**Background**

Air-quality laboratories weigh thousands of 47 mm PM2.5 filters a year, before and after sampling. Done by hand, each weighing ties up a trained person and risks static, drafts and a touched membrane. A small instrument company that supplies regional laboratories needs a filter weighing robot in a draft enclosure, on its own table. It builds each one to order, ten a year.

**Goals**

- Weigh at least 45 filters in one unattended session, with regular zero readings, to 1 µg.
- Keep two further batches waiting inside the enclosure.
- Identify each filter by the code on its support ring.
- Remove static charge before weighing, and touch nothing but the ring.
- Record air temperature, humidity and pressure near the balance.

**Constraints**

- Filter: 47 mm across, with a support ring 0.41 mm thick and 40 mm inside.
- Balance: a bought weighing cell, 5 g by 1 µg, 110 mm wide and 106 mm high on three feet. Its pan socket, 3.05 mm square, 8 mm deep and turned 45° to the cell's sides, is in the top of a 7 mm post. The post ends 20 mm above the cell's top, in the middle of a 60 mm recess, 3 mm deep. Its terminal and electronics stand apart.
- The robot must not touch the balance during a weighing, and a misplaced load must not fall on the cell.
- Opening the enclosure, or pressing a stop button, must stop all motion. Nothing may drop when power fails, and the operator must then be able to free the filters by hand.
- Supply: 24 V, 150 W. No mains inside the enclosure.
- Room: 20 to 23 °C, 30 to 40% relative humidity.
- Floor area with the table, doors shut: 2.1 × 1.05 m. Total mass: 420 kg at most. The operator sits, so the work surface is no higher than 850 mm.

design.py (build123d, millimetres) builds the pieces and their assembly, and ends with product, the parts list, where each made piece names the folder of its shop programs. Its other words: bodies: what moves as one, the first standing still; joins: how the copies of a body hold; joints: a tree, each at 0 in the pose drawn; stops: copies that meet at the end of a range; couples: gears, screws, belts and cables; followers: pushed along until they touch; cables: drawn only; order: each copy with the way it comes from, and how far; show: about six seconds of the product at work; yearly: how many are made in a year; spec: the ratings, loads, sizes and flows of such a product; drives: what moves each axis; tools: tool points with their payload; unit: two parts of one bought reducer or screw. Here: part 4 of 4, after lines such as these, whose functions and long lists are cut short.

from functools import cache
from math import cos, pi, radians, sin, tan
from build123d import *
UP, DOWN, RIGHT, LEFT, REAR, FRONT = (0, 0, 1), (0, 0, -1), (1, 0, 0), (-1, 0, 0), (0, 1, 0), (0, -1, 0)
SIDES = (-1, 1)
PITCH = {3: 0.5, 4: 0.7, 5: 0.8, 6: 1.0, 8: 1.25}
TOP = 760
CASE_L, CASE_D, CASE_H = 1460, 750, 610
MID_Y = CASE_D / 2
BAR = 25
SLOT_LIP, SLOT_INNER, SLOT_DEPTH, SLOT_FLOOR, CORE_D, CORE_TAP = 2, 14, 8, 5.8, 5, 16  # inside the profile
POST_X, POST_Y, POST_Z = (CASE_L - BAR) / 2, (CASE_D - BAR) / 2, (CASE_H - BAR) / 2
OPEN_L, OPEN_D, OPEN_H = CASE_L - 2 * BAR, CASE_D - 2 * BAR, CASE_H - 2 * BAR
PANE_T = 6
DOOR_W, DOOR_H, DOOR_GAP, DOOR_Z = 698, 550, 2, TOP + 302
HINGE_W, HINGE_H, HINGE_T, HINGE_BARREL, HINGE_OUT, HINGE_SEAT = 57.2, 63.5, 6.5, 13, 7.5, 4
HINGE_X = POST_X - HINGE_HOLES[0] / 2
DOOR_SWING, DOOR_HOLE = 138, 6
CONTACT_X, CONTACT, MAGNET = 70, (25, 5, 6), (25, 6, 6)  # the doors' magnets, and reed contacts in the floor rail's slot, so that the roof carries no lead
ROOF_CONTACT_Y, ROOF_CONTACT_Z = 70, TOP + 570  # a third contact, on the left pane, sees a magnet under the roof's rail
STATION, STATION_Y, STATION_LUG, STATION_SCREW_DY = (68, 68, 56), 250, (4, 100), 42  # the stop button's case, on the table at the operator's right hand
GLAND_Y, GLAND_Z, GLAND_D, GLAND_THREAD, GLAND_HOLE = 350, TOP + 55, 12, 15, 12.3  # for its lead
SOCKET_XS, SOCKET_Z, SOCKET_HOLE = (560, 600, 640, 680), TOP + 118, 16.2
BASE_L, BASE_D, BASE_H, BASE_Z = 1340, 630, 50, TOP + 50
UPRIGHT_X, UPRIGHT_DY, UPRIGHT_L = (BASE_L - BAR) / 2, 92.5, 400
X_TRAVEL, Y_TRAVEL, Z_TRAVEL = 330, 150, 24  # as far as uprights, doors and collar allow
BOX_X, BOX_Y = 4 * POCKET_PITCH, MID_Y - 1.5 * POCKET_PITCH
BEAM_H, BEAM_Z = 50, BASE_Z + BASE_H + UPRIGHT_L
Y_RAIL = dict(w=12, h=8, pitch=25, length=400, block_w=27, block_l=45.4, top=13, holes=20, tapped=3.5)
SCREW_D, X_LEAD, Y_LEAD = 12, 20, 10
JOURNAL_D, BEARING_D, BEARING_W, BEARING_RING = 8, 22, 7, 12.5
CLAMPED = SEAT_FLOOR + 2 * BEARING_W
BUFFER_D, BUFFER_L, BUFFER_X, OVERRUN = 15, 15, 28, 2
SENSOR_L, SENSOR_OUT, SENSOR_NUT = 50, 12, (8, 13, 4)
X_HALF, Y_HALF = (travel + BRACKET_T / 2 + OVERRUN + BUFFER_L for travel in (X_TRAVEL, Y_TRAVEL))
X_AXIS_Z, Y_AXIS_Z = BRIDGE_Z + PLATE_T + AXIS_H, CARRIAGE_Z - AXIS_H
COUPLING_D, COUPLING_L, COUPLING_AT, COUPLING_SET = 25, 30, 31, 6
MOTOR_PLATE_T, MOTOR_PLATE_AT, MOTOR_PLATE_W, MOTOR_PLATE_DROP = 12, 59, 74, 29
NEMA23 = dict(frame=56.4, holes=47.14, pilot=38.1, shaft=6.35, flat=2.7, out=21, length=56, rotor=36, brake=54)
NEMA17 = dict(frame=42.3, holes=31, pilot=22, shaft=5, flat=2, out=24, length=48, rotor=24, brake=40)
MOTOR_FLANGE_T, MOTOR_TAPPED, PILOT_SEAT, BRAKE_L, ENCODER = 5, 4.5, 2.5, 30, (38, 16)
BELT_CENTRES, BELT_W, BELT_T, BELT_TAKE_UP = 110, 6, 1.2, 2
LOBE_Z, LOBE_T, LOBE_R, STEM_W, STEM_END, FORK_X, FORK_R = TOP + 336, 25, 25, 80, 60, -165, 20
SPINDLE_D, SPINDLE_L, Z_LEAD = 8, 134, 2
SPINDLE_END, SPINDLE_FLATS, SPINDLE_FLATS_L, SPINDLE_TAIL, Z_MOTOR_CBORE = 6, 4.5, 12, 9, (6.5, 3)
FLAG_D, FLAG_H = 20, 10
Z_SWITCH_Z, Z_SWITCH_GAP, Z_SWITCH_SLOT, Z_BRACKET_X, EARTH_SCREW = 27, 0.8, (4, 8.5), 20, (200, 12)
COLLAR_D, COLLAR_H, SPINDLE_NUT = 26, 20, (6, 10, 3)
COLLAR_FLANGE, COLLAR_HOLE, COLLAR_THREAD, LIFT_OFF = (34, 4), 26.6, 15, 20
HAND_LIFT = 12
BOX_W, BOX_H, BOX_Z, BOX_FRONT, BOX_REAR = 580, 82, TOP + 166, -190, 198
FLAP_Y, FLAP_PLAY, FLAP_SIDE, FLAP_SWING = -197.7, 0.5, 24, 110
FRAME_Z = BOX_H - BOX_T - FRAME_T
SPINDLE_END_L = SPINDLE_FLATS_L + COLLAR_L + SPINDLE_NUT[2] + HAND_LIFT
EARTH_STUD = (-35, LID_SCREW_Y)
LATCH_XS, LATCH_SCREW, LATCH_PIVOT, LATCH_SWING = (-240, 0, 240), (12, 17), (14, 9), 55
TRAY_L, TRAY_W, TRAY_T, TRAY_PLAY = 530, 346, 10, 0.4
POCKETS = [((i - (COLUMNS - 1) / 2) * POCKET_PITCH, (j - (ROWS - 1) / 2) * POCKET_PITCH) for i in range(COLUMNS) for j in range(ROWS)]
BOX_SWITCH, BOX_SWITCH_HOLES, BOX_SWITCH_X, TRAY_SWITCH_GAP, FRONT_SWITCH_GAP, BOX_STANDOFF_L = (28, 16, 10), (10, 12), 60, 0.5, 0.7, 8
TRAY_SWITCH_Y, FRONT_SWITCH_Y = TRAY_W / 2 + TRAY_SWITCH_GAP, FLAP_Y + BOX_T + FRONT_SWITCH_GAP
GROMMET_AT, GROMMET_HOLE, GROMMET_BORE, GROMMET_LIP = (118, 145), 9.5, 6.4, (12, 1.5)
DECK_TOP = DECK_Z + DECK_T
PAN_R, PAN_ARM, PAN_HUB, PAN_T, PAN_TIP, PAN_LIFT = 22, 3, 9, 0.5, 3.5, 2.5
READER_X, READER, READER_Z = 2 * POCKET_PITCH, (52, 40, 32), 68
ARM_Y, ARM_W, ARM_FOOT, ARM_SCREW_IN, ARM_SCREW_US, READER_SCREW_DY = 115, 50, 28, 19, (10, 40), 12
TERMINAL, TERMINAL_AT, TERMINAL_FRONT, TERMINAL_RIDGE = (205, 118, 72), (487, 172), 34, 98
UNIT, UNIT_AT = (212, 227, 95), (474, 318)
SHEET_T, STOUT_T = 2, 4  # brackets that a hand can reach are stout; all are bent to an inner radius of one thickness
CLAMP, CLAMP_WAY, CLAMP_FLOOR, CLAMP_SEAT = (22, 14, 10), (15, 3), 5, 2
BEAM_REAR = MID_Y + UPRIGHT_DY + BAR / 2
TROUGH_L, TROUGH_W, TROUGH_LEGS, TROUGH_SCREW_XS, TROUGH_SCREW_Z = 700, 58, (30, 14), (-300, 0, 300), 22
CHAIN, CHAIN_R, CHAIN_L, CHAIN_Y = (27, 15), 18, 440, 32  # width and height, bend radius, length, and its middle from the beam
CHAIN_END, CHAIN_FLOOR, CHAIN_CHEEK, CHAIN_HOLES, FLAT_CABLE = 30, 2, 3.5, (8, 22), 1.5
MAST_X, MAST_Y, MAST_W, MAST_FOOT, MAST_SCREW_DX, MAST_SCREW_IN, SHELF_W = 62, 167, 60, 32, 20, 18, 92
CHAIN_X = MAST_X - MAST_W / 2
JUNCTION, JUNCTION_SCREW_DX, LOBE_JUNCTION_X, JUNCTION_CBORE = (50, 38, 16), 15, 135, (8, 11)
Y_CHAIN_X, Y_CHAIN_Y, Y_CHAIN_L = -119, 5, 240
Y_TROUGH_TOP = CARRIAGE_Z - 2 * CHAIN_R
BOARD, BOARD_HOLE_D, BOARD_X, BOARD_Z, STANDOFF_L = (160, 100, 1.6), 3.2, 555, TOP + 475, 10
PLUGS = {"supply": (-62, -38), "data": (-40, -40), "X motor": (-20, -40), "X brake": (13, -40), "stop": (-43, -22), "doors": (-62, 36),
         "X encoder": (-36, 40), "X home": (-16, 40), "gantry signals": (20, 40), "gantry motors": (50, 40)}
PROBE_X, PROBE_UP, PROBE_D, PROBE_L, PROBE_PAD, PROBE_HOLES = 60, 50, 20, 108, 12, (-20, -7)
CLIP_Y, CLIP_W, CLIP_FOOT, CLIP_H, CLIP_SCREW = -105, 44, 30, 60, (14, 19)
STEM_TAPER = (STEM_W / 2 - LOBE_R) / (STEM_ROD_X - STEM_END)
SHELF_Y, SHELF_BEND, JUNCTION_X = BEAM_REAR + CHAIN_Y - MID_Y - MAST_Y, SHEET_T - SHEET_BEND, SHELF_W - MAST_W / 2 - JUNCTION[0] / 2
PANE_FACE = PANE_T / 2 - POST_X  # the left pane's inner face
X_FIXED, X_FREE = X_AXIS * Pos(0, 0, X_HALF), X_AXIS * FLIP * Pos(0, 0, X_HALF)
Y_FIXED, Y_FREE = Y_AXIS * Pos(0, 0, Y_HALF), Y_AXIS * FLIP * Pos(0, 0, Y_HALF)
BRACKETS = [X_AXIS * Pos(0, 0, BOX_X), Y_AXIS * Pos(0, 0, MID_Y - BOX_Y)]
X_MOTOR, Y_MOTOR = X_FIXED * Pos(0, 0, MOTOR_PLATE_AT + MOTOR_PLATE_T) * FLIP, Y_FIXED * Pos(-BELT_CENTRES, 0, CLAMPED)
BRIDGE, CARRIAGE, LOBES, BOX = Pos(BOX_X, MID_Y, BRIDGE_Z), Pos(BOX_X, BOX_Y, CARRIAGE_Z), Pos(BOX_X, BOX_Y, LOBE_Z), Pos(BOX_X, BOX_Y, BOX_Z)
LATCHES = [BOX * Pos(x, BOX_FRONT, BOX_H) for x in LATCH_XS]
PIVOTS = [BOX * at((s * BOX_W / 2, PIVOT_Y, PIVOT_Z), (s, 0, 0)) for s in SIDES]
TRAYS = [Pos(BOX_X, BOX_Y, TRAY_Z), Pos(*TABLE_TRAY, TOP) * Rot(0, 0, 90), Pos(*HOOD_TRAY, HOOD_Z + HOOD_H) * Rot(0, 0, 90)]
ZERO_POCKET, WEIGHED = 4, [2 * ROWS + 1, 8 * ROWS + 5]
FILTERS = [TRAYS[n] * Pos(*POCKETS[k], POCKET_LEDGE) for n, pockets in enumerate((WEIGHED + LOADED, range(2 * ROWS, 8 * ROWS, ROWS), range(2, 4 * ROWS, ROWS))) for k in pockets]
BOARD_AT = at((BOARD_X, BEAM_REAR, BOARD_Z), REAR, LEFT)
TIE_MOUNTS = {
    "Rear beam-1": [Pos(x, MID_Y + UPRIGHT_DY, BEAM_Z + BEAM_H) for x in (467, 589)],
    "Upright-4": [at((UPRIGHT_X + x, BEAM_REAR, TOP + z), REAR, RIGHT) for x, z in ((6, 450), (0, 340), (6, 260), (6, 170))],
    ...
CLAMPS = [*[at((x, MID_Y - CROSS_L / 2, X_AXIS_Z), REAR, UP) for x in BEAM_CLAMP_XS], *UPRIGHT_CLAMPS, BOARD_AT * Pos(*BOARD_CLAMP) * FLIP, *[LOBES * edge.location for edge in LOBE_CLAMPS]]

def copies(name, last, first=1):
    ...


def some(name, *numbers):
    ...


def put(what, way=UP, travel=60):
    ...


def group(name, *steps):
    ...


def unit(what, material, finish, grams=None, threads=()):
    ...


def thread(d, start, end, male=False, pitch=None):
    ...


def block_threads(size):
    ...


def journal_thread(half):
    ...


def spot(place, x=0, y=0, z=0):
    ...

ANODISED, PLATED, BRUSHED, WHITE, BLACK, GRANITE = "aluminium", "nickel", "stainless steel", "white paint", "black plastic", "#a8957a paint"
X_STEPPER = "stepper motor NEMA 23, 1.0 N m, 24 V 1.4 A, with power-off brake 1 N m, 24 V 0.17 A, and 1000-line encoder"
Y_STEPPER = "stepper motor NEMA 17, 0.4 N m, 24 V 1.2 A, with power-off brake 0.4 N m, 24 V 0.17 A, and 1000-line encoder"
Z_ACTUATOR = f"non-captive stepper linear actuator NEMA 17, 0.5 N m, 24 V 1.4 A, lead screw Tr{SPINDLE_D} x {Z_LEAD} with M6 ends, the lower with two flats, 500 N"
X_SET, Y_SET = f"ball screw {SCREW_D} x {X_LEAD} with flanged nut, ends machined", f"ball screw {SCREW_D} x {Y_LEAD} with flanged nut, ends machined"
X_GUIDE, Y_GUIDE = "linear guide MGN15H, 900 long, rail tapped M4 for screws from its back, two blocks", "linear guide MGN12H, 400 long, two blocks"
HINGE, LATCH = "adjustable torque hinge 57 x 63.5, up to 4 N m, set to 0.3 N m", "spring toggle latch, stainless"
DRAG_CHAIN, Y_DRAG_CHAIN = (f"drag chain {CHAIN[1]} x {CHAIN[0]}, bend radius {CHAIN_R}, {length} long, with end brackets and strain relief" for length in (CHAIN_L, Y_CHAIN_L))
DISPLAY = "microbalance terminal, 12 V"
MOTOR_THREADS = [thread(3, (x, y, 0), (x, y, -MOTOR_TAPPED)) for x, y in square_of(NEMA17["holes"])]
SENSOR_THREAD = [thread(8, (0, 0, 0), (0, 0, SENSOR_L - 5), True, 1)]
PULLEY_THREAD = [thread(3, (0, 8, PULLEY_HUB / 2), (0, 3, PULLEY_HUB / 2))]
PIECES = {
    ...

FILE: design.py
    "Y rail": unit(Y_GUIDE, "stainless steel", "steel", 260),
    "Y block": unit(Y_GUIDE, "stainless steel", "steel", 54, block_threads(Y_RAIL)),
    "X ball screw": unit(X_SET, "steel", "steel", 660, journal_thread(X_HALF)),
    "X ball nut": unit(X_SET, "steel", "steel", 130),
    "Y ball screw": unit(Y_SET, "steel", "steel", 335, journal_thread(Y_HALF)),
    "Y ball nut": unit(Y_SET, "steel", "steel", 130),
    "Lock nut": unit("bearing lock nut M8 x 1", "steel", "blackened steel", threads=[thread(JOURNAL_D, (0, 0, 0), (0, 0, 8), pitch=1)]),
    "Home switch": unit("inductive proximity switch M8 x 1, non-flush, 6 mm on all metals, NPN, 24 V", "stainless steel", BRUSHED, 15, SENSOR_THREAD),
    "Z switch": unit("inductive proximity switch M8 x 1, flush, 2 mm on all metals, NPN, 24 V", "stainless steel", BRUSHED, 15, SENSOR_THREAD),
    **{name: unit("inductive proximity switch, block 28 x 16 x 10, flush, 2 mm on all metals, NPN, 24 V 0.1 A", "PBT", BLACK, 12) for name in ("Tray switch", "Front switch")},
    "Coupling": unit("beam coupling 25 x 30, bores 6 and 6.35", "aluminium", "aluminium", 35, [thread(4, (0, COUPLING_D / 2, z), (0, 3.2, z)) for z in (COUPLING_SET, COUPLING_L - COUPLING_SET)]),
    "X motor": unit(X_STEPPER, "steel", "black paint", 870),
    "X rotor": unit(X_STEPPER, "steel", "steel", 240),
    "Y motor": unit(Y_STEPPER, "steel", "black paint", 510, MOTOR_THREADS),
    "Y rotor": unit(Y_STEPPER, "steel", "steel", 90),
    "Z motor": unit(Z_ACTUATOR, "steel", "dark grey paint", 370, MOTOR_THREADS),
    "Z spindle": unit(Z_ACTUATOR, "stainless steel", BRUSHED, 30, [thread(SPINDLE_END, (0, 0, 0), (0, 0, SPINDLE_END_L), True), thread(SPINDLE_END, (0, 0, SPINDLE_L + SPINDLE_TAIL), (0, 0, SPINDLE_L), True)]),
    "Screw pulley": unit("timing pulley GT2, 30 teeth, bore 6", "aluminium", "aluminium", threads=PULLEY_THREAD),
    "Motor pulley": unit("timing pulley GT2, 30 teeth, bore 5", "aluminium", "aluminium", threads=PULLEY_THREAD),
    "Belt": unit("timing belt GT2 280 x 6", "rubber", "black rubber"),
    "Ball bushing": unit("pilot-flanged linear ball bushing 12 x 21 x 46", "stainless steel", BRUSHED, 95),
    "Latch base": unit(LATCH, "stainless steel", "chrome"),
    "Latch lever": unit(LATCH, "stainless steel", "chrome"),
    "Filter": unit("PTFE air sampling filter 47 mm with support ring", "PTFE", "white plastic", 0.15),
    "Weighing cell": unit("microbalance weighing cell with levelling feet, 5 g by 1 ug, 12 V", "aluminium", WHITE, 3500),
    "Balance electronics": unit("microbalance electronics unit, 12 V 15 W, RS-232", "aluminium", "#e6e4dc paint", 2700),
    "Terminal": unit(DISPLAY, "ABS", "light grey plastic", 750),
    "Terminal bezel": unit(DISPLAY, "ABS", "dark grey plastic"),
    "Terminal screen": unit(DISPLAY, "glass", "#5a9a1e plastic"),
    "Static source": unit("polonium-210 static eliminator disc 25 x 3", "stainless steel", BRUSHED),
    "Code reader": unit("2D code reader, 5 V 1 W", "aluminium", "dark grey paint", 70, [thread(4, (-READER[0] / 2, s * READER_SCREW_DY, READER[2] / 2), (8 - READER[0] / 2, s * READER_SCREW_DY, READER[2] / 2)) for s in SIDES]),
    "Junction block": unit("junction block with keyed sockets, 24 ways, 48 V 3 A", "PA6", BLACK, 45, [thread(4, (s * JUNCTION_SCREW_DX, 0, 0), (s * JUNCTION_SCREW_DX, 0, 8)) for s in SIDES]),
    "Chain fixed end": unit(DRAG_CHAIN, "PA6", BLACK, 35),
    "Chain moving end": unit(DRAG_CHAIN, "PA6", BLACK, 35),
    "Y chain fixed end": unit(Y_DRAG_CHAIN, "PA6", BLACK, 20),
    "Y chain moving end": unit(Y_DRAG_CHAIN, "PA6", BLACK, 20),
    "Climate probe": unit("temperature, humidity and pressure probe, 5 V", "PC", BLACK, 35, [thread(4, (0, y, PROBE_PAD), (0, y, PROBE_PAD - 8)) for y in PROBE_HOLES]),
}

BODIES = {
    "frame": ["Table top-1"],
    "X screw": ["X ball screw-1", "X rotor-1", "Coupling-1", "Lock nut-1", *copies("Coupling screw", 2), *copies("Bearing inner ring", 3)],
    "bridge": ["Bridge-1", "X ball nut-1", "Nut bracket-1", "Y motor plate-1", "Retainer-3", "Bearing spacer-2", "Y motor-1", "Belt-1", "Home switch-2", "Home switch nut-2", "Cable mast-1", "Junction block-1",
               *copies("X block", 4), *copies("X block screw", 16), *copies("Ball nut screw", 4), *copies("Bracket screw", 2), *copies("Y rail", 2), *copies("Y rail screw", 12), *copies("Y bearing block", 2),
               *copies("Y bearing screw", 4), *copies("Bearing outer ring", 6, 4), *copies("Retainer screw", 16, 9), *copies("Buffer", 4, 3), *copies("Y motor screw", 4), *copies("Y motor washer", 4),
               *copies("Mast screw", 2), *copies("Junction screw", 2), *copies("Tie mount", 15, 11), *copies("Bracket dowel", 2), "Chain moving end-1", *copies("Chain clinch nut", 6, 3), *copies("Chain screw", 6, 3),
               "Y trough-1", "Y chain fixed end-1", *copies("Trough post", 2), *copies("Trough post screw", 2), *copies("Y trough screw", 2)],
    "Y screw": ["Y ball screw-1", "Lock nut-2", "Screw pulley-1", "Pulley screw-1", *copies("Bearing inner ring", 6, 4)],
    "Y rotor": ["Y rotor-1", "Motor pulley-1", "Pulley screw-2"],
    "carriage": ["Carriage-1", "Y ball nut-1", "Nut bracket-2", "Lobed plate-1", "Z motor-1", "Z switch bracket-1", "Z switch-1", "Earth screw-1", *copies("Tie mount", 18, 16), *copies("Z bracket screw", 2), *copies("Z switch nut", 2),
                 "Chain arm-1", "Y chain moving end-1", *copies("Chain arm screw", 2), *copies("Chain clinch nut", 8, 7), *copies("Chain screw", 8, 7),
                 "Junction block-2", *copies("Lobe junction screw", 2), *copies("Cable clamp", 7, 6), *copies("Clamp screw", 7, 6),
                 *copies("Y block", 4), *copies("Y block screw", 16), *copies("Ball nut screw", 8, 5), *copies("Bracket dowel", 4, 3),
                 *copies("Bracket screw", 4, 3), *copies("Hanger", 4), *copies("Hanger top screw", 4), *copies("Hanger foot screw", 4), *copies("Ball bushing", 3), *copies("Bushing screw", 12), *copies("Z motor screw", 4)],
    "Z spindle": ["Z spindle-1", "Z flag-1", "Key arm-1", "Key nut-1"],
    "collar": ["Collar-1", "Spindle nut-1"],
    "box": ["Box shell-1", "Box frame-1", "Box floor-1", "Key pin-1", "Tray-1", *copies("Guide rod", 3), *copies("Rod screw", 3), *copies("Rod cap", 3), *copies("Cap screw", 3),
            *copies("Lid screw", 3), *copies("Tray rail", 2), *copies("Tray pin", 2), *copies("Floor screw", 6), *copies("Pivot nut", 2), *copies("Pivot screw", 2), *copies("Latch base", 3), *copies("Latch screw", 6), *copies("Filter", 13, 3),
            "Tray switch-1", "Front switch-1", *copies("Switch standoff", 2), *copies("Tray switch screw", 2), *copies("Front switch screw", 2), "Grommet-1", *copies("Tie mount", 21, 19),
            "Earth stud-1", "Earth nut-1", "Wing nut-1", "Tray lid-1", *copies("Lid pin", 2)],
    "box front": ["Box front-1"],
    "first filter": ["Filter-1"],
    "next filter": ["Filter-2"],
    **{f"latch {k}": [f"Latch lever-{k}"] for k in (1, 2, 3)},
    **{f"{side} door": [f"Door-{k}", f"Knob-{k}", f"Knob screw-{k}", f"Knob washer-{k}", f"Door magnet-{k}", f"Door strike-{k}", *copies("Hinge washer", 4 * k, 4 * k - 3),
                        *copies("Hinge door leaf", 2 * k, 2 * k - 1), *copies("Hinge door screw", 4 * k, 4 * k - 3), *copies("Hinge nut", 4 * k, 4 * k - 3)] for k, side in ((1, "left"), (2, "right"))},
}

JOINS = [
    *[[leg, "Table top-1", "glue"] for leg in copies("Table leg", 4)],
    *[[foot, "Table top-1", "rests"] for foot in copies("Foot", 4) + copies("Damper foot", 4) + some("Long rail", 1, 3) + some("Short rail", 1, 3) + ["Tray-2", "Terminal-1", "Balance electronics-1"]],
    *[["Top pane-1", rail, "rests"] for rail in some("Long rail", 2, 4) + some("Short rail", 2, 4)],
    *[[f"{side} pane-1", f"Corner cube-{k}", "rests"] for side, cubes in (("Left", (1, 3)), ("Right", (5, 7)), ("Rear", (3, 7))) for k in cubes],
    ["Tray-3", "Hood cover-1", "rests"], ["Tray-1", "Tray rail-1", "rests"], ["Tray-1", "Tray rail-2", "rests"], ["Tray lid-1", "Tray-1", "rests"],
    ["Weighing cell-1", "Balance plate-1", "rests"], ["Pan stem-1", "Weighing cell-1", "rests"], ["Pan-1", "Pan stem-1", "solder"], ["Shield ring-1", "Weighing cell-1", "rests"],
    *[[air_filter, tray, "rests"] for tray, first, last in (("Tray-1", 3, 13), ("Tray-2", 14, 19), ("Tray-3", 20, 23)) for air_filter in copies("Filter", last, first)],
    *[[piece, end, "press"] for k, end in enumerate(("Left hood end-1", "Right hood end-1")) for piece in copies("Hood stud", 4 * k + 4, 4 * k + 1) + copies("Hood clinch nut", 5 * k + 5, 5 * k + 1)],
    *[[mount, host, "glue"] for mount, host in zip(copies("Tie mount", 25), [host for host, places in TIE_MOUNTS.items() for place in places])],
    ["Roof contact-1", "Left pane-1", "glue"], ["Roof magnet-1", "Short rail-2", "glue"],
    *[[f"Door contact-{k}", "Long rail-1", "glue"] for k in (1, 2)], *[[f"{piece}-{k}", f"Door-{k}", "glue"] for piece in ("Door magnet", "Door strike") for k in (1, 2)],
    *[[standoff, "Board plate-1", "press"] for standoff in copies("Standoff", 6) + ["Clamp clinch nut-1"]],
    *[[standoff, "Box floor-1", "press"] for standoff in copies("Switch standoff", 2)], ["Key pin-1", "Box frame-1", "press"], ["Grommet-1", "Box shell-1", "snap"],
    *[[pin, "Guard plate-1", "press"] for pin in copies("Guard pin", 4)],
    *[[f"Tray pin-{k}", f"Tray rail-{k}", "press"] for k in (1, 2)],
    *[[f"{piece}-{k}", host, "press"] for piece, host in (("Catch magnet", "Door stop-1"), ("Lid pin", "Tray lid-1")) for k in (1, 2)],
    *[[nut, host, "press"] for nut, host in zip(copies("Chain clinch nut", 8), 2 * ["Cable trough-1"] + 2 * ["Cable mast-1"] + 2 * ["Y trough-1"] + 2 * ["Chain arm-1"])],
    *[[pin, ("X bearing block-2", "X bearing block-1", "X motor plate-1")[k // 2 % 3], "press"] for k, pin in enumerate(copies("Cross dowel", 12))],
    *[[pin, f"Nut bracket-{k // 2 + 1}", "press"] for k, pin in enumerate(copies("Bracket dowel", 4))],
    *[[f"Bearing inner ring-{k}", f"{axis} ball screw-1", "press"] for k, axis in enumerate("XXXYYY", 1)],
]

OPEN_LATCHES = {f"latch {k}": LATCH_SWING for k in (1, 2, 3)}

# The motors' brakes hold X and Y, with 310 and 250 N; the controller frees them only while doors, roof and box front are shut, the tray is home, and the Z switch sees the box raised clear of the guard pins
JOINTS = [
    {"name": "X", "type": "slide", "on": "frame", "moves": "bridge", "at": spot(BRACKETS[0]), "axis": RIGHT, "range": [-X_TRAVEL - BOX_X, X_TRAVEL - BOX_X], "after": {"Z": Z_TRAVEL}},
    {"name": "Y", "type": "slide", "on": "bridge", "moves": "carriage", "at": spot(BRACKETS[1]), "axis": REAR, "range": [MID_Y - Y_TRAVEL - BOX_Y, MID_Y + Y_TRAVEL - BOX_Y], "after": {"Z": Z_TRAVEL}},
    {"name": "Z", "type": "slide", "on": "carriage", "moves": "Z spindle", "at": spot(LOBES), "axis": UP, "range": [0, Z_TRAVEL]},
    {"name": "hand lift", "type": "screw", "on": "Z spindle", "moves": "collar", "at": spot(BOX, z=BOX_H + COLLAR_H), "axis": UP, "pitch": PITCH[SPINDLE_END], "range": [0, 360 * HAND_LIFT / PITCH[SPINDLE_END]]},
    {"name": "lift-off", "type": "slide", "on": "Z spindle", "moves": "box", "at": spot(BOX, z=FRAME_Z), "axis": UP, "range": [0, LIFT_OFF]},
    {"name": "X screw", "type": "hinge", "on": "frame", "moves": "X screw", "at": spot(X_FIXED), "axis": RIGHT},
    {"name": "Y screw", "type": "hinge", "on": "bridge", "moves": "Y screw", "at": spot(Y_FIXED), "axis": REAR},
    {"name": "Y rotor", "type": "hinge", "on": "bridge", "moves": "Y rotor", "at": spot(Y_MOTOR), "axis": REAR},
    {"name": "box front", "type": "hinge", "on": "box", "moves": "box front", "at": spot(PIVOTS[1]), "axis": RIGHT, "range": [0, FLAP_SWING], "after": OPEN_LATCHES, "holds_by": ["Latch lever-2", "Box front-1"]},
    *[{"name": f"latch {k}", "type": "hinge", "on": "box", "moves": f"latch {k}", "at": spot(place, 0, *LATCH_PIVOT), "axis": LEFT, "range": [0, LATCH_SWING], "holds_by": [f"Latch base-{k}", f"Latch lever-{k}"]} for k, place in enumerate(LATCHES, 1)],
    *[{"name": f"{side} door", "type": "hinge", "on": "frame", "moves": f"{side} door", "at": [s * HINGE_X, -HINGE_OUT, DOOR_Z], "axis": [0, 0, s], "range": [0, DOOR_SWING], "holds_by": [f"Hinge post leaf-{2 + s}", f"Hinge door leaf-{2 + s}"]} for s, side in zip(SIDES, ("left", "right"))],
    {"name": "first filter", "type": "slide", "on": "box", "moves": "first filter", "at": spot(FILTERS[0]), "axis": UP, "range": [0, PAN_LIFT]},
    {"name": "next filter", "type": "slide", "on": "box", "moves": "next filter", "at": spot(FILTERS[1]), "axis": UP, "range": [0, PAN_LIFT]},
]


def screw_steps(axis, k, way):
    """A ball screw with its nut bracket, bearings and blocks; way points to its motor."""
    back, rings = tuple(-v for v in way), lambda n: some("Bearing inner ring", 3 * k - 3 + n) + some("Bearing outer ring", 3 * k - 3 + n)
    return [
        group(f"{axis} fixed end", put(f"{axis} bearing block-1"), put(rings(1), way), put(rings(2), way), put("Retainer-1" if axis == "X" else "Y motor plate-1", way), put(copies("Retainer screw", 8 * k - 4, 8 * k - 7), way),
              put(f"Buffer-{2 * k - 1}", back), put(f"Home switch-{k}", way), put(f"Home switch nut-{k}", way)),
        group(f"{axis} free end", put(f"{axis} bearing block-2"), put(rings(3), back), put(f"Bearing spacer-{k}", back), put(f"Retainer-{k + 1}", back), put(copies("Retainer screw", 8 * k, 8 * k - 3), back), put(f"Buffer-{2 * k}", way)),
        group(f"{axis} drive", put([f"{axis} ball screw-1", f"{axis} ball nut-1"]), put(f"Nut bracket-{k}", back, 700), put(copies("Bracket dowel", 2 * k, 2 * k - 1), DOWN if axis == "X" else UP),
              put(f"@{axis} fixed end", way, 80), put(f"Lock nut-{k}", way), put(f"@{axis} free end", back)),
    ]


def corner_steps(n):
    """The cubes and screws of the enclosure's floor frame, n = 1, or of its roof, n = 2."""
    return [put(some("Corner cube", n, n + 2, n + 4, n + 6)), put(some("Short rail screw", n, n + 4), FRONT), put(some("Short rail screw", n + 2, n + 6), REAR),
            put(some("Long rail screw", n, n + 2), LEFT), put(some("Long rail screw", n + 4, n + 6), RIGHT)]


# Every screw of the moving stages, the set screws and the lock nuts go in with medium threadlocker.
# The ball nuts' flanges and the guide rods are screwed tight last, when bearings, rails and bushings have put them in line.
# For service the roof lifts off by four screws and the hood's cover by ten, and no lead is fast to either; motors, belt, switches and board then lie open.
ORDER = [
    put(some("Table leg", 1, 3)), put(some("Table leg", 2, 4)), put("Table top-1"),
    group("door stop", put("Door stop-1"), put(copies("Catch magnet", 2), FRONT)),
    group("floor frame", put(some("Long rail", 1, 3)), put("Rail slot nut-1", RIGHT, CASE_L / 2), put(some("Short rail", 1, 3)), put("Stop slot nut-1", FRONT, CASE_D / 2), put("Stop slot nut-2", REAR, CASE_D), *corner_steps(1),
          put(copies("Post", 4)), put(some("Post screw", 1, 3, 5, 7), DOWN), put(copies("Hinge slot nut", 8), UP, OPEN_H), put("@door stop"), put("Door stop screw-1"), put(copies("Door contact", 2))),
    put("@floor frame"), put(copies("Tie mount", 10, 7)), put("Tray-2"), put(copies("Filter", 19, 14)),
    group("reader", put("Reader arm-1"), put("Code reader-1", RIGHT), put(copies("Reader screw", 2), LEFT)),
    group("probe", put("Probe bracket-1"), put("Climate probe-1", FRONT), put(copies("Probe screw", 2), REAR)),
    group("pan", put("Pan stem-1"), put("Pan-1")),
    group("guard", put("Guard plate-1"), put(copies("Guard pin", 4))),
    group("balance", put("Balance plate-1"), put(copies("Damper foot", 4), DOWN), put(["Source stand-1", *copies("Guard post", 4)]), put(copies("Stand screw", 5), DOWN), put("@reader", UP, 120), put(copies("Arm screw", 2), UP, 120),
          put("@probe", UP, 120), put(copies("Probe bracket screw", 2)),
          put("Weighing cell-1", UP, 150), put("@guard"), put(copies("Guard plate screw", 5)), put(copies("Static source", 2)), put(copies("Source guard", 2)), put(copies("Guard screw", 4)), put("Shield ring-1"), put("@pan")),
    put("@balance", UP, 200),
    put(["Terminal-1", "Terminal bezel-1", "Terminal screen-1"], UP, 200), put("Balance electronics-1", UP, 200),
    group("base", put(copies("Side bar", 2)), put(some("Gusset slot nut", 1, 3, 5, 7), FRONT, BASE_D), put("Base bar-1", FRONT), put("Base bar-2", REAR), put(some("Base screw", 1, 2, 5, 6), FRONT), put(some("Base screw", 3, 4, 7, 8), REAR),
          put(copies("Foot slot nut", 2), LEFT, 100), put(copies("Foot slot nut", 4, 3), RIGHT, 100), put(copies("Foot nut", 4), DOWN), put(copies("Foot", 4), DOWN),
          put(copies("Upright", 4)), put(copies("Upright washer", 4), DOWN), put(copies("Upright screw", 4), DOWN, 80), put(some("Gusset slot nut", 2, 4, 6, 8), UP, UPRIGHT_L), put(copies("Gusset", 4), UP, UPRIGHT_L),
          put(some("Gusset screw", 1, 3, 5, 7)), put(some("Gusset screw", 2, 6), REAR, 40), put(some("Gusset screw", 4, 8), FRONT, 40),
          put(copies("Clamp slot nut", 2), UP, 120), put("Cable clamp-3", REAR, 20), put("Clamp screw-3", REAR, 20), put("Cable clamp-4", FRONT, 20), put("Clamp screw-4", FRONT, 20)),
    put("@base", UP, 200),
    *screw_steps("X", 1, RIGHT), *screw_steps("Y", 2, FRONT),
    group("Y slide", put("Carriage-1"), put(copies("Hanger", 4), DOWN), put(copies("Hanger top screw", 4))),
    group("Y unit", put("@Y drive"), put("@Y slide", UP, 150), put(copies("Bracket screw", 4, 3)), put(["Y motor-1", "Y rotor-1"], REAR), put(copies("Y motor washer", 4), FRONT), put(copies("Y motor screw", 4), FRONT),
          put(["Screw pulley-1", "Motor pulley-1"], FRONT), put(copies("Pulley screw", 2), DOWN), {"put": ["Belt-1"], "in_place": "wound"}),  # the endless belt slips over the flanges with the motor slid in
    group("trough", put("Cable trough-1"), put(copies("Chain clinch nut", 2), DOWN)),
    group("mast", put("Cable mast-1"), put(copies("Chain clinch nut", 4, 3), DOWN, 20), put("Junction block-1"), put(copies("Junction screw", 2), DOWN)),
    group("Y trough", put("Y trough-1"), put(copies("Chain clinch nut", 6, 5), DOWN), put(copies("Trough post", 2)), put(copies("Y trough screw", 2), DOWN)),
    group("chain arm", put("Chain arm-1"), put(copies("Chain clinch nut", 8, 7), DOWN)),
    group("front beam", put("Front beam-1"), put(copies("Cable clamp", 2), REAR), put(copies("Clamp screw", 2), REAR)),
    group("gantry", put("@X drive"), put("Coupling-1", RIGHT), put("X motor plate-1", RIGHT), put(copies("Cross dowel", 6), FRONT), put(copies("Cross dowel", 12, 7), REAR),
          put("@front beam", FRONT), put("Rear beam-1", REAR), put(copies("Cross screw", 6), FRONT), put(copies("Cross screw", 12, 7), REAR),
          put(["X motor-1", "X rotor-1"], RIGHT), put(copies("X motor screw", 4), RIGHT, 80), put(copies("Coupling screw", 2)),
          put(["X rail-1", "X block-1", "X block-2"], DOWN), put(copies("X rail screw", 10), UP, 80), put(["X rail-2", "X block-3", "X block-4"], DOWN), put(copies("X rail screw", 20, 11), UP, 80),
          put("Bridge-1", DOWN), put(copies("X block screw", 16), DOWN), put(copies("Bracket screw", 2), DOWN), put(copies("Ball nut screw", 4), RIGHT, 30),
          put(["Y rail-1", "Y block-1", "Y block-2"], DOWN), put(["Y rail-2", "Y block-3", "Y block-4"], DOWN), put(copies("Y rail screw", 12), DOWN),
          put(copies("Tie mount", 13, 11), DOWN), put("@Y unit", DOWN, 150), put(copies("Y bearing screw", 4)), put(copies("Y block screw", 16), DOWN, 120), put(copies("Ball nut screw", 8, 5), FRONT, 30),
          put("@trough", REAR), put(copies("Trough screw", 3), REAR), put("@mast", UP, 80), put(copies("Mast screw", 2), UP, 80), put(["Chain fixed end-1", "Chain moving end-1"]), put(copies("Chain screw", 4)),
          put("@chain arm", DOWN), put(copies("Chain arm screw", 2), DOWN), put("@Y trough", DOWN, 100), put(copies("Trough post screw", 2)), put(["Y chain fixed end-1", "Y chain moving end-1"], UP, 20), put(copies("Chain screw", 8, 5)),
          put(some("Tie mount", 1, 2, 14, 15)), put("Tie mount-16", DOWN)),
    *[group(f"tray rail {k}", put(f"Tray rail-{k}"), put(f"Tray pin-{k}")) for k in (1, 2)],
    group("box frame", put("Box frame-1"), put("Key pin-1", DOWN), put("Front switch-1", DOWN), put(copies("Front switch screw", 2), DOWN), put(copies("Tie mount", 21, 19), DOWN)),
    group("box floor", put("Box floor-1"), put(copies("Switch standoff", 2), DOWN), put("Tray switch-1"), put(copies("Tray switch screw", 2))),
    group("shell", put("Box shell-1"), put("@box frame", FRONT, 400), put(copies("Lid screw", 3)), put("Grommet-1"), put("Earth stud-1", DOWN, 40), put("Earth nut-1"), put("Wing nut-1")),
    group("lobes", put("Lobed plate-1"), put(copies("Ball bushing", 3), DOWN), put(copies("Bushing screw", 12), DOWN), put("Earth screw-1", DOWN), put(copies("Tie mount", 18, 17)),
          put(["Z motor-1", "Z spindle-1"], DOWN), put(copies("Z motor screw", 4)), put("Spindle nut-1", DOWN), put("Z flag-1"), put("Z switch bracket-1"), put(copies("Z bracket screw", 2)),
          put("Z switch nut-1"), put("Z switch-1", RIGHT), put("Z switch nut-2", RIGHT), put(copies("Guide rod", 3), DOWN, 120), put(copies("Rod cap", 3)), put(copies("Cap screw", 3)),
          put("Junction block-2"), put(copies("Lobe junction screw", 2), DOWN), put(copies("Cable clamp", 7, 6), (STEM_TAPER, 1, 0)), put(copies("Clamp screw", 7, 6), (STEM_TAPER, 1, 0))),
    group("stage", put("@gantry"), put("@lobes", DOWN), put(copies("Hanger foot screw", 4), DOWN, 120), put("@shell", DOWN, 150), put(copies("Rod screw", 3), DOWN, 40),
          put("Collar-1", DOWN, 110), put("Key arm-1", DOWN, 90), put("Key nut-1", DOWN, 90),
          *[{"put": [f"@tray rail {k}"], "path": [[way * 50, 0, 0], [0, 0, -40]]} for k, way in ((1, 1), (2, -1))], put("@box floor", DOWN), put(copies("Floor screw", 6), DOWN), put("Tray-1", FRONT, 400)),
    put("@stage", UP, 400), put(copies("Beam screw", 4), UP, 80), put(copies("Tie mount", 6, 3), REAR),
    {"put": copies("Filter", 13), "path": [[0, 0, 20], [0, -400, 0]]},
    group("tray lid", put("Tray lid-1"), put(copies("Lid pin", 2))),
    {"put": ["@tray lid"], "path": [[0, 0, 10], [0, -400, 0]]},
    put("Box front-1", FRONT), put("Pivot screw-1", LEFT, 20), put("Pivot screw-2", RIGHT, 20),
    put("Pivot nut-1", RIGHT, 20), put("Pivot nut-2", LEFT, 20),  # run on with the front swung open
    *[put([f"Latch base-{k}", f"Latch lever-{k}"], UP, 30) for k in (1, 2, 3)], put(copies("Latch screw", 6), UP, 20),
    group("electronics", put("Board plate-1"), put(copies("Standoff", 6), FRONT), put("Clamp clinch nut-1", REAR), put("Cable clamp-5", FRONT), put("Clamp screw-5", FRONT), put("Tie mount-22", FRONT),
          put("Motion board-1", REAR), put(copies("Board screw", 6), REAR)),
    put("@electronics", REAR), put(copies("Board plate screw", 2), REAR),
    put("Head plate-1", LEFT), put("Head plate-2", RIGHT), put(copies("Head screw", 4), LEFT), put(copies("Head screw", 8, 5), RIGHT),
    # Studs and clinch nuts are pressed in before the powder coat, which hides the studs' heads
    *[group(f"{side} hood end", put(f"{side.title()} hood end-1"), put(copies("Hood stud", 4 * k + 4, 4 * k + 1), way), put(f"Hood clinch nut-{5 * k + 1}", REAR, 10), put(copies("Hood clinch nut", 5 * k + 3, 5 * k + 2), DOWN, 10),
            put(copies("Hood clinch nut", 5 * k + 5, 5 * k + 4), FRONT, 10)) for k, (side, way) in enumerate((("left", LEFT), ("right", RIGHT)))],
    put("@left hood end", LEFT), put("@right hood end", RIGHT), put(copies("Hood nut", 4), RIGHT, 20), put(copies("Hood nut", 8, 5), LEFT, 20),
    put("Hood cover-1", UP, 200), put(some("Hood screw", 1, 6), FRONT), put(some("Hood screw", 2, 3, 7, 8)), put(some("Hood screw", 4, 5, 9, 10), REAR),
    put("Tray-3"), put(copies("Filter", 23, 20)),
    group("back", put("Rear pane-1"), put([f"{use} socket-1" for use in ("Reader", "Balance", "Data", "Supply")], REAR), put(copies("Socket nut", 4), FRONT)),
    group("roof", put("Top pane-1"), put("Long rail-2", FRONT), put("Long rail-4", REAR), put("Short rail-2", LEFT), put("Short rail-4", RIGHT), *corner_steps(2), put("Roof magnet-1", DOWN)),
    group("left side", put("Left pane-1"), put("Roof contact-1", RIGHT), put(copies("Tie mount", 25, 23), RIGHT)),
    put("@back", UP, CASE_H), put("@left side", UP, CASE_H), put("Right pane-1", UP, CASE_H), put("@roof"), put(some("Post screw", 2, 4, 6, 8)),
    put("Gland-1", RIGHT), put("Gland nut-1", LEFT, 20), put(["Stop contacts-1", "Stop button-1"], RIGHT), put(copies("Stop case screw", 2), RIGHT),
    *[group(f"{side} door", put(f"Door-{k}"), put(f"Knob-{k}", FRONT), put(f"Knob washer-{k}", REAR), put(f"Knob screw-{k}", REAR), put([f"Door magnet-{k}", f"Door strike-{k}"], REAR),
            *[put([f"Hinge post leaf-{n}", f"Hinge door leaf-{n}"], FRONT) for n in (2 * k - 1, 2 * k)], put(copies("Hinge door screw", 4 * k, 4 * k - 3), FRONT),
            put(copies("Hinge washer", 4 * k, 4 * k - 3), REAR), put(copies("Hinge nut", 4 * k, 4 * k - 3), REAR)) for k, side in ((1, "left"), (2, "right"))],
    put("@left door", FRONT), put("@right door", FRONT), put(copies("Hinge post screw", 8), FRONT),
]


def lead(d, finish, *points):
    """A cable through (body, x, y, height above the table) points; a fifth value sets its direction there."""
    spots = [Vector(x, y, TOP + z) for _, x, y, z, *_ in points]
    ways = [Vector(p[4]) if len(p) > 4 else ((spots[k + 1] - spots[k]).normalized() + (spots[k] - spots[k - 1]).normalized()).normalized() for k, p in enumerate(points)]
    return {"d": d, "finish": finish, "through": [[p[0], [round(v, 1) for v in place], [round(v, 3) for v in way]] for p, place, way in zip(points, spots, ways)]}


def flat_cable(*points):
    """A motor's five cores side by side, through (point as for a lead, the way across the cable)."""
    return [lead(3, DARK, *[(body, *(Vector(x, y, z) + Vector(across).normalized() * c), *way) for (body, x, y, z, *way), across in points]) for c in CORES]


def carried(x, y, z, *way, body="carriage"):
    """A point measured from the box's middle."""
    return body, BOX_X + x, BOX_Y + y, z, *way


def clamped(k, way, across=0):
    """The two mouths of a cable clamp, for a cable that runs that way."""
    middle = Vector(spot(CLAMPS[k - 1], across, 0, CLAMP_FLOOR + CLAMP_WAY[1] / 2)) - Vector(0, 0, TOP)
    return [(C if f"Cable clamp-{k}" in BODIES[C] else F, *(middle + Vector(way) * s * CLAMP[1] / 2), way) for s in SIDES]


def plug(name, way=REAR):
    x, y, z = spot(BOARD_AT, *PLUGS[name], STANDOFF_L + BOARD[2])
    return "frame", x, y, z - TOP, way


def inlet(k):
    return "frame", SOCKET_XS[k], MID_Y + POST_Y - PANE_T / 2 - 12, SOCKET_Z - TOP, REAR


def chain_way(out=0):
    """From the chain's fixed end round its loop to its moving end, so far outside its middle line."""
    low, high = CHAIN_LOW - out, CHAIN_LOW + 2 * CHAIN_R + out
    return (F, CHAIN_X, CHAIN_MID, low, LEFT), (F, LOOP_X, CHAIN_MID, low, LEFT), (F, LOOP_X - CHAIN_R - out, CHAIN_MID, (low + high) / 2, UP), (B, LOOP_X, CHAIN_MID, high, RIGHT), (B, BOX_X + CHAIN_X, CHAIN_MID, high, RIGHT)


def y_chain_way(out=0):
    x, low, high = BOX_X + Y_CHAIN_X, Y_CHAIN_LOW - out, Y_CHAIN_LOW + 2 * CHAIN_R + out
    return (B, x, MID_Y + Y_CHAIN_Y, low, FRONT), (B, x, LOOP_Y, low, FRONT), (B, x, LOOP_Y - CHAIN_R - out, (low + high) / 2, UP), (C, x, LOOP_Y, high, REAR), (C, x, BOX_Y + Y_CHAIN_Y, high, REAR)


def box_lead(side, *inside):
    """From a switch in the box through the grommet, and in a bow that takes up the lift to its clamp and the junction block."""
    x, y = GROMMET_AT[0] + 1.5 * side, GROMMET_AT[1]
    return lead(3, DARK, *[carried(*p, body="box") for p in (*inside, (x, y, 244, UP), (x, y, 254, UP))], carried(146 + 2 * side, 94, 301), *clamped(6, UP, 2 * side),
                carried(168, 35 + 2 * side, 374 + side, LEFT), carried(LOBE_JUNCTION_X + 10 - 2 * side, JUNCTION[1] / 2, LOBE_PLUG_Z, FRONT))


def junction(x, z):
    return B, BOX_X + x, CHAIN_MID + JUNCTION[1] / 2, z, REAR


CHAIN_MID, CHAIN_LOW = BEAM_REAR + CHAIN_Y, BEAM_Z - TOP + SHEET_T + CHAIN[1] / 2
LOOP_X = CHAIN_X + (BOX_X + pi * CHAIN_R - CHAIN_L) / 2
Y_CHAIN_LOW, LOOP_Y = Y_TROUGH_TOP - TOP + CHAIN[1] / 2, Y_CHAIN_Y + (MID_Y + BOX_Y + pi * CHAIN_R - Y_CHAIN_L) / 2
LOBE_PLUG_Z, CONTACT_Z = LOBE_Z - TOP + LOBE_T + JUNCTION[2] / 2, BAR - SLOT_DEPTH + CONTACT[2] / 2
F, B, C = "frame", "bridge", "carriage"
GREY, DARK = "grey rubber", "black rubber"
JUNCTION_IN = BOX_X + MAST_X + JUNCTION_X - JUNCTION[0] / 2
X_MOTOR_END, Y_MOTOR_END = X_HALF + MOTOR_PLATE_AT + MOTOR_PLATE_T + NEMA23["length"], MID_Y - Y_HALF - CLAMPED + NEMA17["length"]
CORES = (-6, -3, 0, 3, 6)

# Supply and circuits; no mains enters the enclosure
#   24 V from a fused 150 W supply under the table, whose minus is earthed: supply socket, supply cable, 4 A fuse on the motion board
#   24 V, 0.2 A behind a resettable fuse: the five switches, and two force-guided stop relays, each coil through its own contact in the stop button and in the contacts of both doors and the roof
#   K1's coil returns through the tray switch and K2's through the front switch, 30 mA each; the controller reads both while the coils are fed
#   All five switches work at 24 V and reach the controller through dividers; the three home switches have pull-ups of 2.4 mA
#   24 V motor rail, 3 A at most, behind both relays in series and a soft start of 1.7 A, with a surge diode of its own; the controller reads both coils and the relays' back contacts
#   5 V, 1 A from the board's converter: controller, RS-232 port (data socket), encoders
#   X motor, 1.4 A: driver U4, flat cable;  X brake, 0.17 A from the motor rail: Q2;  X brake, X encoder and X home switch: a lead each to the board
#   Y motor, 1.2 A: driver U5;  Z motor, 1.4 A: driver U6;  both by the motor trunk to the bridge's junction block, Z on through the Y chain to the lobed plate's, and by flat cable
#   Y brake, 0.17 A from the motor rail: Q3;  Y brake, Y encoder and Y home switch: bridge's junction block and signal trunk;  Z, tray and front switch: the same, by way of the Y chain
#   Earth: each motor cable's odd core earths its motor and plate, a strap the box's wing nut, and the plated rails the tray and its lid
#   12 V, 1.3 A and RS-232 by the balance socket: cell, terminal and climate probe plug into the balance's electronics unit
#   5 V, 0.2 A and data for the code reader by the reader socket.  Z needs no brake: its screw locks itself, at 5.2 degrees of lead
CABLES = [
    lead(7, GREY, plug("supply"), (F, 635, 530, 415), (F, 657, 498, 375), (F, 661.5, 487.5, 340, DOWN), (F, 661, 505, 295), (F, 662, 580, 215), (F, 672, 655, 140), inlet(3)),
    lead(6, GREY, plug("data"), (F, 615, 535, 410), (F, 646, 500, 375), (F, 654, 487, 340, DOWN), (F, 652, 497, 285), (F, 648, 545, 205), (F, 644, 630, 136), inlet(2)),
    lead(5, GREY, plug("stop"), (F, 618, 520, 455), (F, 644, 504, 430), (F, 647, 484.5, 400, DOWN), (F, 647, 484.5, 175, DOWN), (F, 664, 496, 120), (F, 686, 470, 85), (F, 682, 385, 57),
         (F, POST_X + PANE_T / 2 - GLAND_THREAD, GLAND_Y, GLAND_Z - TOP, RIGHT), (F, POST_X + PANE_T / 2 + 22, GLAND_Y, GLAND_Z - TOP, RIGHT), (F, 766, 325, 48), (F, (CASE_L + STATION[0]) / 2, STATION_Y + STATION[1] / 2, 35, FRONT)),
    lead(4, GREY, plug("doors"), (F, 640, 524, 502), (F, 663, 498, 480), (F, 667.5, 486, 455, DOWN), (F, 667.5, 486, 165, DOWN), (F, 686, 488, 112), (F, 698, 462, 40), (F, 696, 400, 6, FRONT), (F, 696, 75, 6, FRONT),
         (F, 655, 34, 6, LEFT), (F, 172, 34, 6, LEFT), (F, 146, 33, 22), (F, 124, 19, 31), (F, 104, BAR / 2, 26), (F, CONTACT_X + CONTACT[0] / 2, BAR / 2, CONTACT_Z, LEFT)),
    lead(3, GREY, (F, CONTACT[0] / 2 - CONTACT_X, BAR / 2, CONTACT_Z, RIGHT), (F, -41, BAR / 2, 27, (0.9, 0.2, 0.4)), (F, -16, 25, 27, RIGHT), (F, 16, 25, 27, RIGHT), (F, 41, BAR / 2, 27, (0.9, -0.2, -0.4)),
         (F, CONTACT_X - CONTACT[0] / 2, BAR / 2, CONTACT_Z, RIGHT)),
    # On to the roof's contact, in the floor rail's slot and up the left pane
    lead(3, GREY, (F, -CONTACT_X - CONTACT[0] / 2, BAR / 2, CONTACT_Z, LEFT), (F, -640, BAR / 2, CONTACT_Z, LEFT), (F, -668, BAR / 2, 33, (-0.8, 0, 0.6)), (F, -693, 27, 52), (F, -709, 33, 90, UP), (F, -709, 33, 545, UP),
         (F, PANE_FACE + CONTACT[2] / 2, ROOF_CONTACT_Y - CONTACT[0] / 2, ROOF_CONTACT_Z - TOP, REAR)),
    # The X motor's cable is clamped along the front beam, to both right uprights and before its plug; its loop hangs between the uprights, beyond the box's reach
    *flat_cable(((F, 462, MID_Y - NEMA23["frame"] / 2, X_AXIS_Z - TOP, FRONT), UP), *[(p, UP) for k in (1, 2) for p in clamped(k, RIGHT)], ((F, UPRIGHT_X, 301.5, 474, DOWN), RIGHT),
                *[(p, RIGHT) for p in (*clamped(3, DOWN), (F, UPRIGHT_X, 325, 345), (F, UPRIGHT_X, MID_Y, 312), (F, UPRIGHT_X, 425, 345), *clamped(4, UP))], ((F, 646, 447, 454), (0.7, 0, 0.7)), ((F, 610, 463, 469, (-0.9, 0.4, 0)), UP),
                *[(p, LEFT) for p in (*clamped(5, DOWN), (F, 575, 496, 402, REAR), (F, 575, 520, 419, UP), plug("X motor", FRONT))]),
    lead(3, DARK, (F, X_MOTOR_END + BRAKE_L / 2, MID_Y + NEMA23["brake"] / 2, 519, REAR), (F, 515, 440, 495), (F, 542, 474.5, 440, DOWN), (F, 542, 474.5, 424, DOWN), (F, 542, 495, 405, REAR), (F, 542, 517, 421, UP), plug("X brake", FRONT)),
    lead(4, DARK, (F, X_MOTOR_END + BRAKE_L + ENCODER[1], MID_Y, 519, RIGHT), (F, 572, 400, 540), (F, 588, 450, 556, REAR), (F, 590, 495, 556, REAR), (F, 591, 520, 535, DOWN), plug("X encoder", FRONT)),
    lead(3, DARK, (F, X_HALF + SENSOR_L - SENSOR_OUT, MID_Y + BUFFER_X, 519, RIGHT), (F, 409, 409, 526), (F, 410, 448, 555.5, REAR), (F, 435, 470, 555.5, RIGHT), (F, 500, 470, 555.5, RIGHT), (F, 548, 502, 555), (F, 566, 524, 535),
         plug("X home", FRONT)),
    # The two trunks are high-flex flat cables, 1.5 thick and 18 wide, one on the other; the chain bends them to 11 times their thickness
    *[lead(FLAT_CABLE, DARK, plug(name), (F, BOARD_X - PLUGS[name][0] - 25, CHAIN_MID, 511 - out, LEFT), (F, TROUGH_L / 2, CHAIN_MID, 504.5 - out, LEFT), (F, 120, CHAIN_MID, 504.5 - out, LEFT),
           (F, CHAIN_X + CHAIN_END, CHAIN_MID, CHAIN_LOW - out, LEFT), *chain_way(out), (B, JUNCTION_IN, CHAIN_MID, CHAIN_LOW + 2 * CHAIN_R + out, RIGHT)) for name, out in (("gantry motors", -1), ("gantry signals", 1))],
    # Two more run across the bridge, through the Y chain, and down a hanger to the lobed plate
    *[lead(FLAT_CABLE, DARK, junction(88, 546 + out), (B, BOX_X + 86, 553 + out, 524, DOWN), (B, BOX_X + 45, 567, 494 + out, LEFT), (B, BOX_X, 567, 491 + out, LEFT), (B, BOX_X - 95, 567, 492 + out, LEFT),
           (B, BOX_X - 146 - out, 567, 464, DOWN), (B, BOX_X - 139, 558, 437 - out), (B, BOX_X + Y_CHAIN_X, 515, 419 - out, FRONT),
           (B, BOX_X + Y_CHAIN_X, MID_Y + Y_CHAIN_Y + CHAIN_END, Y_CHAIN_LOW - out, FRONT), *y_chain_way(out),
           carried(Y_CHAIN_X, 37, Y_CHAIN_LOW + 2 * CHAIN_R + out, REAR), carried(Y_CHAIN_X, 45 + out, 453, DOWN), carried(Y_CHAIN_X, 37, 445.5 - out, FRONT), carried(-100, 18, 446 - out, RIGHT),
           carried(-72, 22, 447 - out, RIGHT), carried(-55 - out, 24, 430, DOWN), carried(-55 - out, 26, 400, DOWN), carried(-47 - out, 36, 377), carried(-15, 34, 367 - out, RIGHT), carried(70, 34, 367 - out, RIGHT),
           carried(LOBE_JUNCTION_X - JUNCTION[0] / 2, 9, LOBE_PLUG_Z - out, RIGHT)) for out in SIDES],
    lead(14, BLACK, *chain_way()),
    lead(14, BLACK, *y_chain_way()),
    lead(5, DARK, junction(116, 550), (B, BOX_X + 126, 564, 538), (B, BOX_X + 137, 566, 498), (B, BOX_X + 124, 536, 468), (B, BOX_X + 96, 495, 468.5, FRONT), (B, BOX_X + 96, 265, 468.5, FRONT), (B, BOX_X + 110, 218, 440.2, DOWN)),
    lead(3, DARK, junction(121, 550), (B, BOX_X + 131, 563, 538), (B, BOX_X + 142, 565, 498), (B, BOX_X + 128, 533, 468), (B, BOX_X + 100.5, 493, 469.5, FRONT), (B, BOX_X + 100.5, 300, 469.5, FRONT),
         (B, BOX_X + BELT_CENTRES, Y_MOTOR_END + BRAKE_L / 2, 419 + NEMA17["brake"] / 2, DOWN)),
    lead(4, DARK, junction(111, 550), (B, BOX_X + 121, 565, 538), (B, BOX_X + 132, 567, 498), (B, BOX_X + 120, 539, 467), (B, BOX_X + 91.5, 497, 469, FRONT), (B, BOX_X + 91.5, 410, 469, FRONT), (B, BOX_X + 104, 335, 438),
         (B, BOX_X + BELT_CENTRES, Y_MOTOR_END + BRAKE_L + ENCODER[1], 419, FRONT)),
    lead(3, DARK, junction(107, 550), (B, BOX_X + 117, 566, 538), (B, BOX_X + 128, 568, 498), (B, BOX_X + 117, 541, 466), (B, BOX_X + 88, 499, 469.5, FRONT), (B, BOX_X + 88, 200, 469.5, FRONT), (B, BOX_X + 55, 142, 455, LEFT),
         (B, BOX_X - 5, 136, 440), (B, BOX_X - BUFFER_X, MID_Y - Y_HALF - SENSOR_L + SENSOR_OUT, 419, REAR)),
    # The Z motor's loop has both its ends on the lobed plate, so it never flexes, and it hangs clear of the raised box
    *flat_cable((carried(NEMA17["frame"] / 2, 0, 307, RIGHT), FRONT), (carried(60, 8, 299), FRONT), (carried(105, 20, 291), (0.2, -0.9, -0.3)), (carried(155, 29, 297), (0.2, -0.7, -0.7)),
                (carried(204, 34, 320), (0.75, -0.1, -0.65)), *[(p, (1, -STEM_TAPER, 0)) for p in clamped(7, UP)], (carried(208, 17, 376, (-0.6, -0.8, 0)), (0.8, -0.6, 0)),
                (carried(LOBE_JUNCTION_X + JUNCTION[0] / 2, 0, LOBE_PLUG_Z, LEFT), FRONT)),
    lead(3, DARK, carried(FLAG_D / 2 + Z_SWITCH_GAP + SENSOR_L, 0, LOBE_Z - TOP + LOBE_T + Z_SWITCH_Z, RIGHT), carried(LOBE_JUNCTION_X - JUNCTION[0] / 2, -9, LOBE_PLUG_Z, RIGHT)),
    box_lead(1, (BOX_SWITCH_X + BOX_SWITCH[0] / 2, TRAY_SWITCH_Y + BOX_SWITCH[1] / 2, 179, RIGHT), (108, 187, 195), (118, 188, 218, UP), (119.5, 174, 231, FRONT), (119.5, 158, 231, FRONT)),
    box_lead(-1, (BOX_SWITCH_X + BOX_SWITCH[0] / 2, FRONT_SWITCH_Y + BOX_SWITCH[1] / 2, 231, RIGHT), (116.5, -164, 231, REAR), (116.5, 132, 231, REAR)),
    lead(2, DARK, (C, BOX_X + EARTH_SCREW[0], BOX_Y + EARTH_SCREW[1] + 3, 335, REAR), (C, 405, 345, 328), (C, 368, 410, 284), ("box", 300, 478, 256, LEFT),
         ("box", BOX_X + EARTH_STUD[0] + 6, BOX_Y + EARTH_STUD[1], 252.7, LEFT)),
    lead(4, DARK, (F, PROBE_X, MID_Y + CLIP_Y - PROBE_PAD, DECK_TOP - TOP + PROBE_UP, RIGHT), (F, 140, 262, 45), (F, 240, 290, 4, RIGHT), (F, 320, 360, 18), (F, UNIT_AT[0] - UNIT[0] / 2, 390, 50, RIGHT)),
    lead(6, GREY, (F, 50, 570, 80, RIGHT), (F, 150, 600, 40), (F, 260, 605, 4, RIGHT), (F, 380, 600, 14), (F, 420, UNIT_AT[1] + UNIT[1], 40, FRONT)),
    lead(5, GREY, (F, 480, TERMINAL_AT[1] + TERMINAL[1], 25, REAR), (F, 480, UNIT_AT[1], 25, REAR)),
    lead(6, GREY, (F, 545, UNIT_AT[1] + UNIT[1], 60, REAR), (F, 585, 630, 105), inlet(1)),
    lead(4, GREY, (F, READER_X, MID_Y + READER[1] / 2, 128, REAR), (F, 125, 480, 100), (F, 200, 600, 30), (F, 330, 635, 3, RIGHT), (F, 470, 635, 40), (F, 545, 650, 108), inlet(0)),
]

OVER_PAN = [{"X": POCKETS[ZERO_POCKET][0] - POCKETS[k][0], "Y": POCKETS[ZERO_POCKET][1] - POCKETS[k][1]} for k in WEIGHED]

product = {
    "name": "Filter weighing robot in a draft enclosure",
    "yearly": 10,
    "pieces": PIECES,
    "bodies": BODIES,
    "joins": JOINS,
    "joints": JOINTS,
    "stops": [{"joint": "hand lift", "at": 0, "between": ["Collar-1", "Key arm-1"]}],
    "couples": [
        {"follows": "X screw", "drive": "X", "ratio": -360 / X_LEAD, "between": ["X ball screw-1", "X ball nut-1"], "unit": True},
        {"follows": "Y screw", "drive": "Y", "ratio": -360 / Y_LEAD, "between": ["Y ball screw-1", "Y ball nut-1"], "unit": True},
        {"follows": "Y rotor", "drive": "Y screw", "between": ["Motor pulley-1", "Screw pulley-1"], "belt": "Belt-1"},
    ],
    "followers": [{"joint": "lift-off", "between": ["Box frame-1", "Collar-1"], "toward": -1},
                  {"joint": "first filter", "between": ["Filter-1", "Pan-1"], "toward": -1}, {"joint": "next filter", "between": ["Filter-2", "Pan-1"], "toward": -1}],
    # Thrust = 2 pi x torque x efficiency / lead, at 70% of holding torque for rated and all of it for peak; efficiency 0.9 on X, 0.85 on Y, 0.32 on Z.
    # The ratings hold at low speed: at full speed the steppers give about 85, 110 and 250 N, against needs of 45, 40 and 125
    "drives": [
        {"joint": "X", "by": ["X motor-1", "X rotor-1"], "rated": 195, "peak": 280, "speed": 200, "brake": True},
        {"joint": "Y", "by": ["Y motor-1", "Y rotor-1"], "rated": 150, "peak": 215, "speed": 120, "brake": True},
        {"joint": "Z", "by": ["Z motor-1", "Z spindle-1"], "rated": 350, "peak": 500, "speed": 30},
    ],
    "tools": [{"on": "Tray-1", "at": spot(TRAYS[0], z=TRAY_T), "payload_kg": 0.2}],
    "cables": CABLES,
    "order": ORDER,
    "show": [
        {"move": {"Z": Z_TRAVEL}, "seconds": 1},
        {"move": OVER_PAN[0], "seconds": 1.4},
        {"move": {"Z": 0}, "seconds": 1},
        {"move": {"Z": Z_TRAVEL}, "seconds": 1},
        {"move": OVER_PAN[1], "seconds": 2},
        {"move": {"Z": 0}, "seconds": 1},
    ],
    "spec": {"grams": 367000, "volts": 24, "watts": 150},
}
